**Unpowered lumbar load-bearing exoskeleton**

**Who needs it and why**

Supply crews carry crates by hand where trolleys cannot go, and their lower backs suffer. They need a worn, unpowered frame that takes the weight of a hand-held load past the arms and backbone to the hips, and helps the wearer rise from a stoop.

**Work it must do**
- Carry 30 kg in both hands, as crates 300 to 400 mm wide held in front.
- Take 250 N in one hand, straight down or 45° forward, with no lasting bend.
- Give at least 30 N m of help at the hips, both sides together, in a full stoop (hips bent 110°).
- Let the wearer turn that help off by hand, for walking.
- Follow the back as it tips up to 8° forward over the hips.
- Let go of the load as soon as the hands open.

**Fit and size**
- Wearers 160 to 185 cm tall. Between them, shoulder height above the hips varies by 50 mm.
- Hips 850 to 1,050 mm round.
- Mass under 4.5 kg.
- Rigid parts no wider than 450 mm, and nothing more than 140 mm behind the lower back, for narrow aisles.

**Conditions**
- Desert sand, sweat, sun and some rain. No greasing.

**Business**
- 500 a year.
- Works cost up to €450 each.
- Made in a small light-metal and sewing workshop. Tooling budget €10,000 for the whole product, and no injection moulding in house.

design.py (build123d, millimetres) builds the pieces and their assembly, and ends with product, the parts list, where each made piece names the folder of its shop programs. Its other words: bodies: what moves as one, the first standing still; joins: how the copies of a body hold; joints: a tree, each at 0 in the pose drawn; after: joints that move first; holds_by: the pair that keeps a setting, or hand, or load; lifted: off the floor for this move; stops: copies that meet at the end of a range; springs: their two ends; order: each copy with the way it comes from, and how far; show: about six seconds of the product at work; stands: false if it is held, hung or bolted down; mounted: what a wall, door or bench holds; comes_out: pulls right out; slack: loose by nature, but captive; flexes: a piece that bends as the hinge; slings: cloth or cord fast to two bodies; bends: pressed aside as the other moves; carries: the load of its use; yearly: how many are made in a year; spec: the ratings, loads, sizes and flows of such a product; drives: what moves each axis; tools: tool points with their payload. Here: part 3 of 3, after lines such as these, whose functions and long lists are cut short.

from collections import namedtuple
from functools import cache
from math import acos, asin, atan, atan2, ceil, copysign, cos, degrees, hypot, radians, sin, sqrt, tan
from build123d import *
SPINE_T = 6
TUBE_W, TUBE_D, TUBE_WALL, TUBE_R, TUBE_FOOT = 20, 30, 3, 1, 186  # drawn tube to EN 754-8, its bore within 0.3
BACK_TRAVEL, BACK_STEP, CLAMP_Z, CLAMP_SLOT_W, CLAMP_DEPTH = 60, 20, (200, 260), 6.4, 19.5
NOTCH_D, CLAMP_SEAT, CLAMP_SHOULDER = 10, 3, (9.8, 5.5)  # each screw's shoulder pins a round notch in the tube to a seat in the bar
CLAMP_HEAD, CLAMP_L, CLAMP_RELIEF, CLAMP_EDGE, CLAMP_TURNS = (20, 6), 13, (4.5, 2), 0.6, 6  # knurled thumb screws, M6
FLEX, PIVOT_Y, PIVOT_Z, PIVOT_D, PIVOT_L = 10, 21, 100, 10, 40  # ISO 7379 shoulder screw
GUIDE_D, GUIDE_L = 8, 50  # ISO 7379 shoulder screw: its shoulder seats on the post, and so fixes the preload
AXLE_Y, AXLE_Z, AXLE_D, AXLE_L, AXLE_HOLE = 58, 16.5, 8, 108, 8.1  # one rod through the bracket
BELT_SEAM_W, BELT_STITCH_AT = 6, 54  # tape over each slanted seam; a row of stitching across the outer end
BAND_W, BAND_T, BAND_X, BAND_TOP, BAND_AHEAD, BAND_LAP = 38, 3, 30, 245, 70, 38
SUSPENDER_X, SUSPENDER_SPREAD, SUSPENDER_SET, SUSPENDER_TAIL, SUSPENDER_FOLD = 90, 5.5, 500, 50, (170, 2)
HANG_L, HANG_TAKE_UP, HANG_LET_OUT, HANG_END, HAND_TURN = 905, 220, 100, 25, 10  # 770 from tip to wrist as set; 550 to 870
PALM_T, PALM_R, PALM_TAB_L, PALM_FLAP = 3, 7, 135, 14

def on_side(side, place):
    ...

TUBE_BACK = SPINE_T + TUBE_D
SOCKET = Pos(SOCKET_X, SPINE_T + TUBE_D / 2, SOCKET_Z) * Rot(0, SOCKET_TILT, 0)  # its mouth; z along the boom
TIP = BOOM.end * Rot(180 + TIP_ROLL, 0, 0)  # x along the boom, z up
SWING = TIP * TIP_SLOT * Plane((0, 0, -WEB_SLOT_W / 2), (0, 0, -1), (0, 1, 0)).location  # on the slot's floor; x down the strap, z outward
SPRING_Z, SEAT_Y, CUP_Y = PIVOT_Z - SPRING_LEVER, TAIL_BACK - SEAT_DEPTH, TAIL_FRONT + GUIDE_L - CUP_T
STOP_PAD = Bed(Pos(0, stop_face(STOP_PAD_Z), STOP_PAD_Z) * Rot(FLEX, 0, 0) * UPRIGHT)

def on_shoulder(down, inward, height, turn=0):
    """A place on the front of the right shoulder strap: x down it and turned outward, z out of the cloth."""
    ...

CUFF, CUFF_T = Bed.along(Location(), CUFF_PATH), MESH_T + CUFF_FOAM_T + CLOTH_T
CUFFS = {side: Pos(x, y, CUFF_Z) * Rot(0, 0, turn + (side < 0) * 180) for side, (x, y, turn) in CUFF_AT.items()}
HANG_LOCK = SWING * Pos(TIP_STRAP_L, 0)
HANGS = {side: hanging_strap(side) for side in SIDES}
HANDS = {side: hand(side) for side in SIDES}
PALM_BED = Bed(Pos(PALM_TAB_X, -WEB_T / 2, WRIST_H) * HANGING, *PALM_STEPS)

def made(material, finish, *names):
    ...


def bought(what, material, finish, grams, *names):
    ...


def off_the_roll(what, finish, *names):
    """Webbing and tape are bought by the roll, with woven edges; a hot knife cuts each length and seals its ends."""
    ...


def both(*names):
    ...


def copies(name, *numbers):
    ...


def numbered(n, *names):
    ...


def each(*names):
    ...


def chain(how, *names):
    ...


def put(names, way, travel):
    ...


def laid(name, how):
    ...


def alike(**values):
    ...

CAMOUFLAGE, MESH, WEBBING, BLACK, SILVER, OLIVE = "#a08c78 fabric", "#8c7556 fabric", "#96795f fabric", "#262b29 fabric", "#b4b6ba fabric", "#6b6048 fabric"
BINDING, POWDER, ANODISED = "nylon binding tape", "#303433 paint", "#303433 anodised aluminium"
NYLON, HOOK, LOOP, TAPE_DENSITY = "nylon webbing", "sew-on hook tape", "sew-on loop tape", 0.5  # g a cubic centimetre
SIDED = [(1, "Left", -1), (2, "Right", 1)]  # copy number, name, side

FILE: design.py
CLAMPS = [(1, "lower"), (2, "upper")]
UP, DOWN, AHEAD, BEHIND = (0, 0, 1), (0, 0, -1), (0, -1, 0), (0, 1, 0)
HIP_Y, HIP_Z = -140, 38  # the wearer's hip axis: in the middle of the belt's ring and in line with the cuffs
PAYLOAD_KG, STRAP_LIMIT, BAND_PULL = 30, 250, 180  # in both hands; newtons on one strap; newtons in one band
UNCLAMPED = {"lower clamp": 360 * CLAMP_TURNS, "upper clamp": 360 * (CLAMP_TURNS + CLAMP_L)}
BACK_RANGE = [-BACK_TRAVEL - (NOTCH_D - 6) / 2, (NOTCH_D - 6) / 2]  # until the lower screw's shank meets an end notch

product = {
    "name": "Lumbar load-bearing exoskeleton",
    "yearly": 500,
    "pieces": {
        # "fabric" is nylon cloth or mesh; "foam" is closed-cell EVA, with a cloth face on the pads
        **made("phenolic laminate", "#4a4f54 plastic", "Spine plate"),
        **made("aluminium 6061-T6", POWDER, "Boom tip", *both("boom")),
        **made("aluminium 6061-T6", ANODISED, "Spine stiffener", "Yoke", "Boom socket", "Belt bracket", "Belt plate", "Spring cup", "Lumbar backer", "Lifter lug"),
        **made("aluminium 6061-T6", "anodised aluminium", "Slide bar", "Belt sleeve"),
        **made("aluminium 5052-H32", ANODISED, "Roller guard"),
        **made("stainless steel 304", "stainless steel", "Backing plate", "Waist spring"),
        **made("rubber EPDM", "black rubber", "Stop pad"),
        **made("stainless steel 303", "stainless steel", "Clamp screw", "Roller axle"),
        **made("acetal (POM)", "black plastic", "Band roller"),
        **made("PET", "white plastic", "Label"),
        **made("PP", "black plastic", "Upper backer", "Belt stiffener"),
        **made("foam", "#333937 foam", "Upper pad", "Lumbar pad", "Wrist pad", "Belt foam", "Cuff foam", *both("shoulder foam")),
        **made("fabric", CAMOUFLAGE, "Back panel", "Lumbar panel", "Belt panel", *both("shoulder shell")),
        **made("fabric", MESH, "Belt shell", "Belt lining", "Cuff mesh", *both("shoulder lining")),
        **made("fabric", OLIVE, "Cuff lining"),
        **made("fabric", BLACK, *both("palm piece")),
        **off_the_roll(NYLON, WEBBING, "Front webbing", "Adjuster tab", "Chest strap", "Chest tab", "Carry loop", "Tip strap", "Wrist band",
                       "Cross band", *both("lower strap", "lifter tab", "lifter strap", "hanging strap")),
        **off_the_roll(NYLON, SILVER, "Tension strap", *both("suspender")),
        **off_the_roll(NYLON, BLACK, "Thigh strap", "Band tab", "Pull tab", "Palm tab"),
        **off_the_roll("woven elastic webbing, 180 N at 75% stretch, good for 120%", SILVER, "Elastic band"),
        **off_the_roll("knitted elastic tape", "#87694d fabric", "Front keeper", "Strap keeper"), **off_the_roll("knitted elastic tape", BLACK, "Band keeper"),
        **off_the_roll("reflective tape", SILVER, "Reflective tape", "Reflective patch"),
        **off_the_roll(HOOK, OLIVE, "Cuff hook tape", "Belt hook tape"), **off_the_roll(LOOP, OLIVE, "Cuff loop tape", "Belt loop tape"),
        **off_the_roll(HOOK, WEBBING, "Wrist hook tape"), **off_the_roll(LOOP, WEBBING, "Wrist loop tape"),
        **off_the_roll(HOOK, BLACK, "Pad hook tape"), **off_the_roll("self-adhesive loop tape", BLACK, "Pad loop tape"),
        **bought(f"{BINDING} 30 mm", "fabric", "#87694d fabric", 30, "Belt binding"),
        **bought(f"{BINDING} 30 mm, shoulder length", "fabric", WEBBING, 11, *both("shoulder binding")),
        **bought(f"{BINDING} 25 mm", "fabric", "#85714f fabric", 13, "Cuff binding"),
        **bought(f"{BINDING} 15 mm", "fabric", WEBBING, 4, "Back panel binding"),
        **bought(f"{BINDING} 15 mm, light", "fabric", "#b0a599 fabric", 4, "Lumbar panel binding"),
        **bought(f"nylon seam tape {BELT_SEAM_W} mm", "fabric", "#87694d fabric", 0.2, *both("belt seam")),
        **bought("bonded nylon thread, a row across the belt", "fabric", OLIVE, 0.1, "Belt stitching"),
        **bought("bonded nylon thread, a row across a cuff", "fabric", OLIVE, 0.1, "Cuff stitching"),
        **bought("ladder-lock buckle 25 mm, acetal", "pom", "#8a7058 plastic", 4, "Adjuster"),
        **bought("ladder-lock buckle 38 mm, acetal, 900 N", "pom", "black plastic", 6, "Band buckle"),
        **bought("ladder-lock buckle 25 mm, forged aluminium, 3 kN", "aluminium 7075-T6", POWDER, 8, "Load buckle"),
        **bought("side-release buckle 20 mm, acetal, socket half", "pom", "#8a7058 plastic", 2.1, "Chest socket"),
        **bought("side-release buckle 20 mm, acetal, plug half", "pom", "#8a7058 plastic", 1.9, "Chest plug"),
        **bought("slotted spring pin ISO 8752 4 x 24, stainless", "stainless steel 1.4310", "stainless steel", 1.5, "Tip pin"),
        **bought("flanged composite bush 10 x 12 x 12, flange 18", "mild steel strip with sintered bronze and PTFE lining", "tin-plated steel", 4.2, "Pivot bush"),
        **bought("large washer ISO7093 M6, 18 x 1.6, A2", "stainless steel 304", "stainless steel", 2.8, "Yoke washer"),
        "Pivot screw": {"bought": "shoulder screw 10 x 40, M8, ISO 7379 sizes, 17-4PH aged to H1150", "material": "stainless steel 17-4PH", "finish": "stainless steel", "grams": 38.9,
                        "threads": [{"male": True, "d": 8, "pitch": 1.25, "from": [0, 0, -2.8], "to": [0, 0, -13]}]},
        # The bought screws that go into tapped holes have a nylon locking patch
        "Spring screw": {"bought": f"shoulder screw {GUIDE_D} x {GUIDE_L}, M6, ISO 7379 sizes, A2", "material": "stainless steel 304", "finish": "stainless steel", "grams": 27,
                         "threads": [{"male": True, "d": 6, "pitch": 1, "from": [0, 0, -2.6], "to": [0, 0, -11]}]},
        **{name: {"bought": size, "finish": "stainless steel"} for name, size in {
            "Boom bolt": "ISO7380 M6x50", "Socket bolt": "ISO7380 M6x55", "Boom nut": "ISO7040 M6", "Yoke screw": "ISO7380 M6x65", "Yoke nut": "ISO7040 M6",
            "Backer screw": "ISO7380 M4x18", "Backer washer": "ISO7089 M4", "Backer nut": "ISO10511 M4",
            "Pivot washer": "ISO7089 M8", "Pivot nut": "ISO7040 M8", "Guard screw": "ISO7380 M4x8",
            "Foot screw": "ISO10642 M5x16", "Belt bolt": "ISO7380 M6x30", "Belt nut": "ISO7040 M6"}.items()},
    },
    "bodies": {
        "belt": each("Belt bracket"),
        "waist": [*each("Slide bar"), *copies("Pivot bush", 1, 2)],
        **{f"{place} clamp": copies("Clamp screw", n) for n, place in CLAMPS},
        "trunk": [
            *each("Spine plate", "Spine stiffener", "Label", "Yoke", "Upper backer", "Back panel", "Back panel binding", "Upper pad"),
            *each("Chest tab", "Chest socket", "Chest strap", "Chest plug", "Carry loop"), *copies("Adjuster", 1, 2, 3, 4),
            *numbered(2, "Pad hook tape", "Pad loop tape"), *copies("Backer washer", *range(1, 9)), *copies("Strap keeper", 3),
            *each(*both("boom", "shoulder shell", "shoulder foam", "shoulder lining", "shoulder binding", "lifter tab", "lifter strap")),
            *[copy for n in (1, 2) for copy in numbered(
                n, "Boom socket", "Boom tip", "Tip pin", "Reflective tape", "Reflective patch", "Cross band", "Front webbing", "Front keeper", "Adjuster tab",
                "Lifter lug", "Boom bolt", "Socket bolt", "Backing plate", "Tension strap", "Elastic band", "Thigh strap", "Band keeper")],
            *[copy for n in (1, 2, 3) for copy in numbered(n, "Yoke washer", "Yoke screw", "Yoke nut")],
            *copies("Boom nut", 1, 2, 3, 4), *copies("Backer screw", *range(1, 7)), *copies("Backer nut", *range(1, 7))],
        **{f"{hand.lower()} {body}": members for n, hand, _ in SIDED for body, members in {
            "roller": copies("Band roller", n),
            "thigh": [f"{hand} suspender-1", f"Adjuster-{n + 4}", f"Adjuster tab-{n + 2}", *copies("Cuff stitching", n, n + 2),
                      *numbered(n, "Band buckle", "Band tab", "Cuff mesh", "Cuff foam", "Cuff lining", "Cuff binding", "Cuff loop tape", "Cuff hook tape", "Pull tab")],
            "loop": copies("Tip strap", n),
            "buckle": copies("Load buckle", n),
            "hand": [*each(f"{hand} hanging strap", f"{hand} palm piece"), *numbered(n, "Wrist pad", "Wrist band", "Wrist loop tape", "Wrist hook tape", "Palm tab")]}.items()},
    },
    "joins": [
        # At a buckle, a tab is sewn round the bar; a strap ("tie", or a suspender's "sew") is threaded, and friction holds it at any length
        *chain("glue", *each("Label", "Spine plate", "Spine stiffener")), *chain("press", "Pivot bush-1", "Slide bar-1", "Pivot bush-2"),
        *chain("sew", *each("Belt loop tape", "Belt shell", "Belt stiffener")), ["Belt foam-1", "Belt lining-1", "glue"],
        *chain("sew", *each("Belt shell", "Belt binding", "Belt lining", "Belt hook tape")), ["Belt lining-1", "Belt panel-1", "sew"],
        *chain("sew", *each("Left belt seam", "Belt panel", "Right belt seam")), ["Belt shell-1", "Belt stitching-1", "sew"], ["Belt bracket-1", "Stop pad-1", "glue"],
        ["Lumbar backer-1", "Lumbar panel-1", "glue"], ["Lumbar panel-1", "Lumbar panel binding-1", "sew"], ["Lumbar panel-1", "Pad hook tape-1", "sew"],
        *chain("sew", *each("Upper backer", "Back panel", "Back panel binding")), ["Back panel-1", "Pad hook tape-2", "sew"],
        *[join for n, pad in ((1, "Lumbar pad-1"), (2, "Upper pad-1"))
          for join in chain("glue", *numbered(n, "Pad hook tape", "Pad loop tape"), pad)],  # hook and loop peel apart by hand
        *chain("sew", *each("Left shoulder binding", "Chest tab", "Chest socket")),
        *chain("sew", *each("Right shoulder shell", "Chest strap", "Right shoulder binding")), ["Chest strap-1", "Chest plug-1", "tie"],
        ["Chest strap-1", "Strap keeper-3", "sew"],
        *[join for n, hand, _ in SIDED for join in (
            *chain("press", f"Boom tip-{n}", f"Tip pin-{n}", f"{hand} boom-1"),
            ["Upper backer-1", f"{hand} shoulder shell-1", "sew"], [f"{hand} shoulder foam-1", f"{hand} shoulder lining-1", "glue"],
            *chain("sew", *each(f"{hand} shoulder lining", f"{hand} shoulder binding", "Carry loop")),
            *chain("sew", f"Reflective tape-{n}", f"{hand} shoulder binding-1", f"Reflective patch-{n}"),
            *[[f"{hand} shoulder shell-1", copy, "sew"] for copy in (f"Front webbing-{n}", *each(f"{hand} lifter tab", f"{hand} shoulder binding"))],
            *chain("sew", *numbered(n, "Front webbing", "Adjuster tab", "Adjuster")), [f"Adjuster-{n}", f"{hand} lower strap-1", "tie"],
            *chain("sew", *each("Belt shell", f"{hand} lower strap", "Belt binding")), [f"{hand} lower strap-1", f"Strap keeper-{n}", "sew"],
            [f"Adjuster tab-{n}", f"Front keeper-{n}", "sew"], [f"{hand} lifter tab-1", f"Cross band-{n}", "sew"],
            [f"{hand} lifter tab-1", f"Adjuster-{n + 2}", "sew"], [f"Adjuster-{n + 2}", f"{hand} lifter strap-1", "tie"],
            [f"Lifter lug-{n}", f"{hand} lifter strap-1", "tie"], ["Yoke-1", f"Tension strap-{n}", "tie"],  # loops through the slots, sewn shut
            *chain("sew", *numbered(n, "Tension strap", "Elastic band", "Thigh strap", "Band keeper")), [f"Band buckle-{n}", f"Thigh strap-{n}", "tie"],
            *[[f"Band tab-{n}", copy, "sew"] for copy in numbered(n, "Band buckle", "Cuff mesh", "Cuff binding")],
            *[[f"Cuff mesh-{n}", copy, "sew"] for copy in copies("Cuff stitching", n, n + 2)],
            *[[f"Adjuster tab-{n + 2}", copy, "sew"] for copy in (*numbered(n, "Cuff lining", "Cuff binding"), f"Adjuster-{n + 4}")],
            [f"Adjuster-{n + 4}", f"{hand} suspender-1", "sew"], *chain("sew", *each("Belt shell", f"{hand} suspender", "Belt binding")),
            *chain("sew", *numbered(n, "Cuff hook tape", "Cuff lining", "Cuff binding")), [f"Cuff foam-{n}", f"Cuff mesh-{n}", "glue"],
            *chain("sew", *numbered(n, "Cuff loop tape", "Cuff mesh", "Cuff binding", "Pull tab")),
            [f"Boom tip-{n}", f"Tip strap-{n}", "tie"],  # a loop through the slot, sewn shut
            [f"Load buckle-{n}", f"{hand} hanging strap-1", "tie"],
            *chain("sew", f"{hand} hanging strap-1", *numbered(n, "Palm tab", "Wrist band", "Wrist loop tape")), [f"Palm tab-{n}", f"Wrist pad-{n}", "sew"],
            [f"Wrist band-{n}", f"Wrist hook tape-{n}", "sew"], [f"Palm tab-{n}", f"{hand} palm piece-1", "sew"])],
    ],
    "joints": [
        # Empty, the frame stands by its spring. Loaded, it leans on the wearer's back, and goes to its stop only when he bends
        {"name": "spine flexure", "type": "hinge", "on": "belt", "moves": "waist", "at": [0, PIVOT_Y, PIVOT_Z], "axis": [1, 0, 0], "range": [0, FLEX], "lifted": True},
        # Six turns of the lower clamp screw lift its shoulder out of the notch; the upper one is taken right out
        *[{"name": f"{place} clamp", "type": "screw", "on": "waist", "moves": f"{place} clamp", "at": [0, TUBE_BACK, CLAMP_Z[n - 1]], "axis": BEHIND, "pitch": 1,
           "range": [0, max(360 * CLAMP_L, UNCLAMPED[f"{place} clamp"])], "comes_out": True} for n, place in CLAMPS],
        {"name": "back length", "type": "slide", "on": "waist", "moves": "trunk", "at": [0, SPINE_T + TUBE_D / 2, TUBE_FOOT], "axis": UP,
         "range": BACK_RANGE, "after": UNCLAMPED, "holds_by": ["Clamp screw-1", "Spine stiffener-1"], "lifted": True},
        *[joint for n, hand, side in SIDED for name, buckle in [(hand.lower(), on_side(side, HANG_LOCK))] for joint in (
            # The band turns its roller
            {"name": f"{name} roller", "type": "hinge", "on": "belt", "moves": f"{name} roller", "at": [side * BAND_X, AXLE_Y, AXLE_Z], "axis": [1, 0, 0]},
            # The bearing is the wearer's own hip, and his thigh holds the angle: 90 is standing, 0 is sitting
            {"name": f"{name} hip", "type": "hinge", "on": "belt", "moves": f"{name} thigh", "at": [side * SUSPENDER_X, HIP_Y, HIP_Z], "axis": [1, 0, 0],
             "range": [-20, 90], "flexes": f"{hand} suspender-1", "holds_by": "hand", "lifted": True},
            # One loop of webbing gives both swing and sway
            {"name": f"{name} swing", "type": "hinge", "on": "trunk", "moves": f"{name} loop", "at": on_side(side, SWING).position, "axis": [-1, 0, 0],
             "range": [-10, 60], "flexes": f"Tip strap-{n}", "holds_by": "hand", "lifted": True},
            {"name": f"{name} sway", "type": "hinge", "on": f"{name} loop", "moves": f"{name} buckle", "at": buckle.position, "axis": -buckle.y_axis.direction,
             "range": [-30, 30], "slack": True, "lifted": True},
            # The strap runs through its buckle into the tail, until the tail's hem stops it
            {"name": f"{name} strap length", "type": "slide", "on": f"{name} buckle", "moves": f"{name} hand", "at": buckle.position,
             "axis": (HANGS[side].end.position - buckle.position).normalized(),
             "range": [-HANG_TAKE_UP, HANG_LET_OUT], "holds_by": [f"Load buckle-{n}", f"{hand} hanging strap-1"], "lifted": True})],
    ],
    # Passive: the wearer moves every axis, and only the two bands and the waist spring store energy. It has no motor, supply, board or cable.
    "drives": [],
    "tools": [{"on": f"Palm tab-{n}", "at": (HANDS[side] * on_side(side, PALM_BED.at(PALM_BED.length - PALM_TAB_L / 2))).position, "payload_kg": PAYLOAD_KG / 2}
              for n, _, side in SIDED],
    "carries": [{"on": copies("Boom tip", 1, 2), "newtons": 10 * PAYLOAD_KG}],  # it comes up the hanging straps from the palms
    "spec": {"grams": 4060,
             "loads": [*[{"on": "Boom tip-2", "newtons": STRAP_LIMIT, "way": way, "at": SWING.position} for way in (DOWN, (0, -1, -1))],  # plumb, and in a lift
                       {"on": "Band roller-2", "newtons": round(BAND_PULL * sqrt(2)), "way": [0, -1, 1], "at": [BAND_X, AXLE_Y, AXLE_Z]}]},
    "stops": [*[{"joint": "spine flexure", "at": at, "between": each("Slide bar", stop)} for at, stop in ((0, "Belt bracket"), (FLEX, "Stop pad"))],
              *[{"joint": "back length", "at": at, "between": each("Clamp screw", "Spine stiffener")} for at in BACK_RANGE]],
    "springs": [{"copy": "Waist spring-1", "from": ["belt", [0, CUP_Y, SPRING_Z]], "to": ["waist", [0, SEAT_Y, SPRING_Z]]}],
    "bends": [[f"Elastic band-{n}", guide] for n in (1, 2) for guide in (f"Band roller-{n}", "Roller guard-1")],
    "slings": [sling for n, hand, _ in SIDED for name in [hand.lower()] for sling in (
        [f"{hand} lower strap-1", "trunk", "belt"], [f"Thigh strap-{n}", "trunk", f"{name} thigh"],
        [f"{hand} suspender-1", "belt", f"{name} thigh"], [f"{hand} hanging strap-1", f"{name} buckle", f"{name} hand"])],
    "order": [
        # Cloth is stacked, bound and sewn flat, and bent afterward: "wound", or slid in bent
        {"put": each("Spine plate")}, put(each("Spine stiffener"), BEHIND, 40), put(each("Label"), AHEAD, 10),
        {"group": "yoke", "steps": [{"put": each("Yoke")}, *[laid(f"Tension strap-{n}", "threaded") for n in (1, 2)]]},
        put(["@yoke"], BEHIND, 30), put(copies("Yoke washer", 1, 2, 3), AHEAD, 10), put(copies("Yoke screw", 1, 2, 3), AHEAD, 75), put(copies("Yoke nut", 1, 2, 3), BEHIND, 15),
        put(copies("Boom socket", 1, 2), AHEAD, 40),
        *[step for n, hand, side in SIDED for step in (
            {"group": f"{hand} boom", "steps": [
                {"put": each(f"{hand} boom")},
                {"group": f"{hand} tip", "steps": [{"put": copies("Boom tip", n)}, put(copies("Load buckle", n), (side, 0, 0), 30), laid(f"Tip strap-{n}", "threaded")]},
                put([f"@{hand} tip"], on_side(side, TIP).x_axis.direction, 50), put(copies("Tip pin", n), on_side(side, TIP).y_axis.direction, 40)]},
            put([f"@{hand} boom"], on_side(side, SOCKET).z_axis.direction, 90))],
        put(copies("Lifter lug", 1, 2), AHEAD, 10), put(copies("Boom bolt", 1, 2), AHEAD, 60), put(copies("Socket bolt", 1, 2), AHEAD, 65),
        put(copies("Boom nut", 1, 2, 3, 4), BEHIND, 15),
        {"group": "harness", "steps": [
            {"put": each("Upper backer")}, put(each("Back panel"), AHEAD, 10), laid("Back panel binding-1", "wound"), put(["Pad hook tape-2"], AHEAD, 10),
            *[step for n, hand, side in SIDED for outward in [on_side(side, on_shoulder(0, 0, 0)).z_axis.direction] for step in (
                *[laid(f"{hand} shoulder {layer}-1", "wound") for layer in ("shell", "foam", "lining", "binding")],
                put(numbered(n, "Reflective tape", "Front webbing"), outward, 20), put(copies("Reflective patch", n), outward, 20),
                put(copies("Adjuster", n), outward, 20), laid(f"Adjuster tab-{n}", "threaded"), put(copies("Front keeper", n), outward, 20),
                put(copies("Adjuster", n + 2), UP, 20), laid(f"{hand} lifter tab-1", "threaded"), put(copies("Cross band", n), outward, 20))],
            put(each("Carry loop"), UP, 70), put(each("Chest socket", "Chest plug"), AHEAD, 30), laid("Chest tab-1", "threaded"), laid("Chest strap-1", "threaded"),
            laid("Strap keeper-3", "wound")]},
        put(["@harness"], AHEAD, 300), put(copies("Backer washer", 1, 2), AHEAD, 10), put(copies("Backing plate", 1, 2), AHEAD, 10),
        put(copies("Backer screw", *range(1, 7)), AHEAD, 25), put(copies("Backer washer", *range(3, 9)), BEHIND, 12), put(copies("Backer nut", *range(1, 7)), BEHIND, 12),
        *[laid(f"{hand} lifter strap-1", "threaded") for _, hand, _ in SIDED],
        {"group": "upper pad", "steps": [{"put": each("Upper pad")}, put(["Pad loop tape-2"], BEHIND, 10)]}, put(["@upper pad"], AHEAD, 30),
        {"group": "waist", "steps": [
            {"put": each("Belt bracket")}, put(each("Stop pad"), STOP_PAD.place.z_axis.direction, 10),
            {"group": "bar", "steps": [{"put": each("Slide bar")}, *[put(copies("Pivot bush", n), (side, 0, 0), 20) for n, _, side in SIDED]]},
            put(["@bar"], UP, 90), put(each("Pivot screw"), (1, 0, 0), 65), put(each("Pivot washer"), (-1, 0, 0), 20), put(each("Pivot nut"), (-1, 0, 0), 20),
            put(each("Waist spring"), BEHIND, 60), put(each("Spring cup"), BEHIND, 20), put(each("Spring screw"), BEHIND, 80),
            put(each("Belt plate"), AHEAD, 20), put(copies("Foot screw", 1, 2, 3, 4), AHEAD, 25),
            put(each("Roller axle"), (1, 0, 0), 90), *[put(copies("Band roller", n), (side, 0, 0), 55) for n, _, side in SIDED], put(each("Roller guard"), BEHIND, 40),
            *[put(copies("Guard screw", n), way, 15) for n, way in ((1, (-1, 0, 0)), (2, (1, 0, 0)), (3, BEHIND))],
            {"group": "hip belt", "steps": [
                {"put": each("Belt shell")}, *[put(each(f"Belt {layer}"), UP, 120) for layer in ("stiffener", "foam", "lining", "panel", "loop tape", "hook tape")],
                put(each(*both("belt seam")), AHEAD, 10), laid("Belt stitching-1", "threaded"), laid("Belt binding-1", "wound")]},
            put(["@hip belt"], AHEAD, 30), put(copies("Belt sleeve", 1, 2, 3, 4), AHEAD, 20),
            {"group": "lumbar", "steps": [
                {"put": each("Lumbar backer")}, put(each("Lumbar panel"), AHEAD, 10), laid("Lumbar panel binding-1", "wound"), put(["Pad hook tape-1"], AHEAD, 10)]},
            put(["@lumbar"], AHEAD, 30), put(copies("Belt bolt", 1, 2, 3, 4), AHEAD, 40),
            put(copies("Belt nut", 1, 2, 3, 4), BEHIND, 15),
            {"group": "lumbar pad", "steps": [{"put": each("Lumbar pad")}, put(["Pad loop tape-1"], BEHIND, 10)]}, put(["@lumbar pad"], AHEAD, 30)]},
        put(["@waist"], DOWN, 120), put(copies("Clamp screw", 1, 2), BEHIND, 25),
        # These seams are sewn on the bench: lower straps and suspenders to the belt, each band to its straps, each lifter to its lug, each hanging strap to its
        # hand piece. On the frame they are threaded into their buckles, and then the tails get their hems and keepers
        *[step for n, hand, side in SIDED for step in (
            laid(f"{hand} lower strap-1", "threaded"), laid(f"Strap keeper-{n}", "wound"),
            laid(f"Elastic band-{n}", "threaded"),
            {"group": f"{hand} cuff", "steps": [
                {"put": copies("Cuff mesh", n)},
                *[put(copies(f"Cuff {layer}", n), CUFFS[side].y_axis.direction, 140) for layer in ("foam", "lining", "loop tape", "hook tape")],
                laid(f"Cuff binding-{n}", "wound"), put(copies("Pull tab", n), (CUFFS[side] * CUFF.end).z_axis.direction, 10),
                put(copies("Adjuster", n + 4), BEHIND, 20), laid(f"Adjuster tab-{n + 2}", "threaded"),
                *[laid(copy, "threaded") for copy in copies("Cuff stitching", n, n + 2)], put(copies("Band buckle", n), BEHIND, 20), laid(f"Band tab-{n}", "threaded")]},
            put([f"@{hand} cuff"], AHEAD, 220), laid(f"Thigh strap-{n}", "threaded"), laid(f"Band keeper-{n}", "wound"),
            laid(f"{hand} suspender-1", "threaded"), laid(f"{hand} hanging strap-1", "threaded"),
            {"group": f"{hand} hand piece", "steps": [
                {"put": copies("Wrist pad", n)}, laid(f"Palm tab-{n}", "wound"), put(each(f"{hand} palm piece"), AHEAD, 30),
                laid(f"Wrist band-{n}", "threaded"), laid(f"Wrist loop tape-{n}", "threaded"), put(copies("Wrist hook tape", n), UP, 60)]},
            put([f"@{hand} hand piece"], DOWN, 80))],
    ],
    "show": [
        {"move": {**alike(hip=90), **UNCLAMPED}, "seconds": 0.8},
        {"move": {**alike(strap_length=-120), "back length": -BACK_STEP}, "seconds": 0.6},
        {"move": dict.fromkeys(UNCLAMPED, 0), "seconds": 0.3},
        {"move": {**alike(hip=10, roller=-360, swing=45, sway=16), "spine flexure": FLEX}, "seconds": 1.4},
        {"move": alike(sway=-10), "seconds": 0.6},
        {"move": {**alike(hip=90, roller=0, swing=28), "spine flexure": 5}, "seconds": 1.2},
        *[{"move": {f"{ahead} hip": 60, f"{behind} hip": 90}, "seconds": 0.7} for ahead, behind in (("left", "right"), ("right", "left"))],
    ],
    "stands": False,
    "mounted": ["Belt lining-1"],  # it is worn: the hips hold the belt, and the back and shoulders hold the harness
}
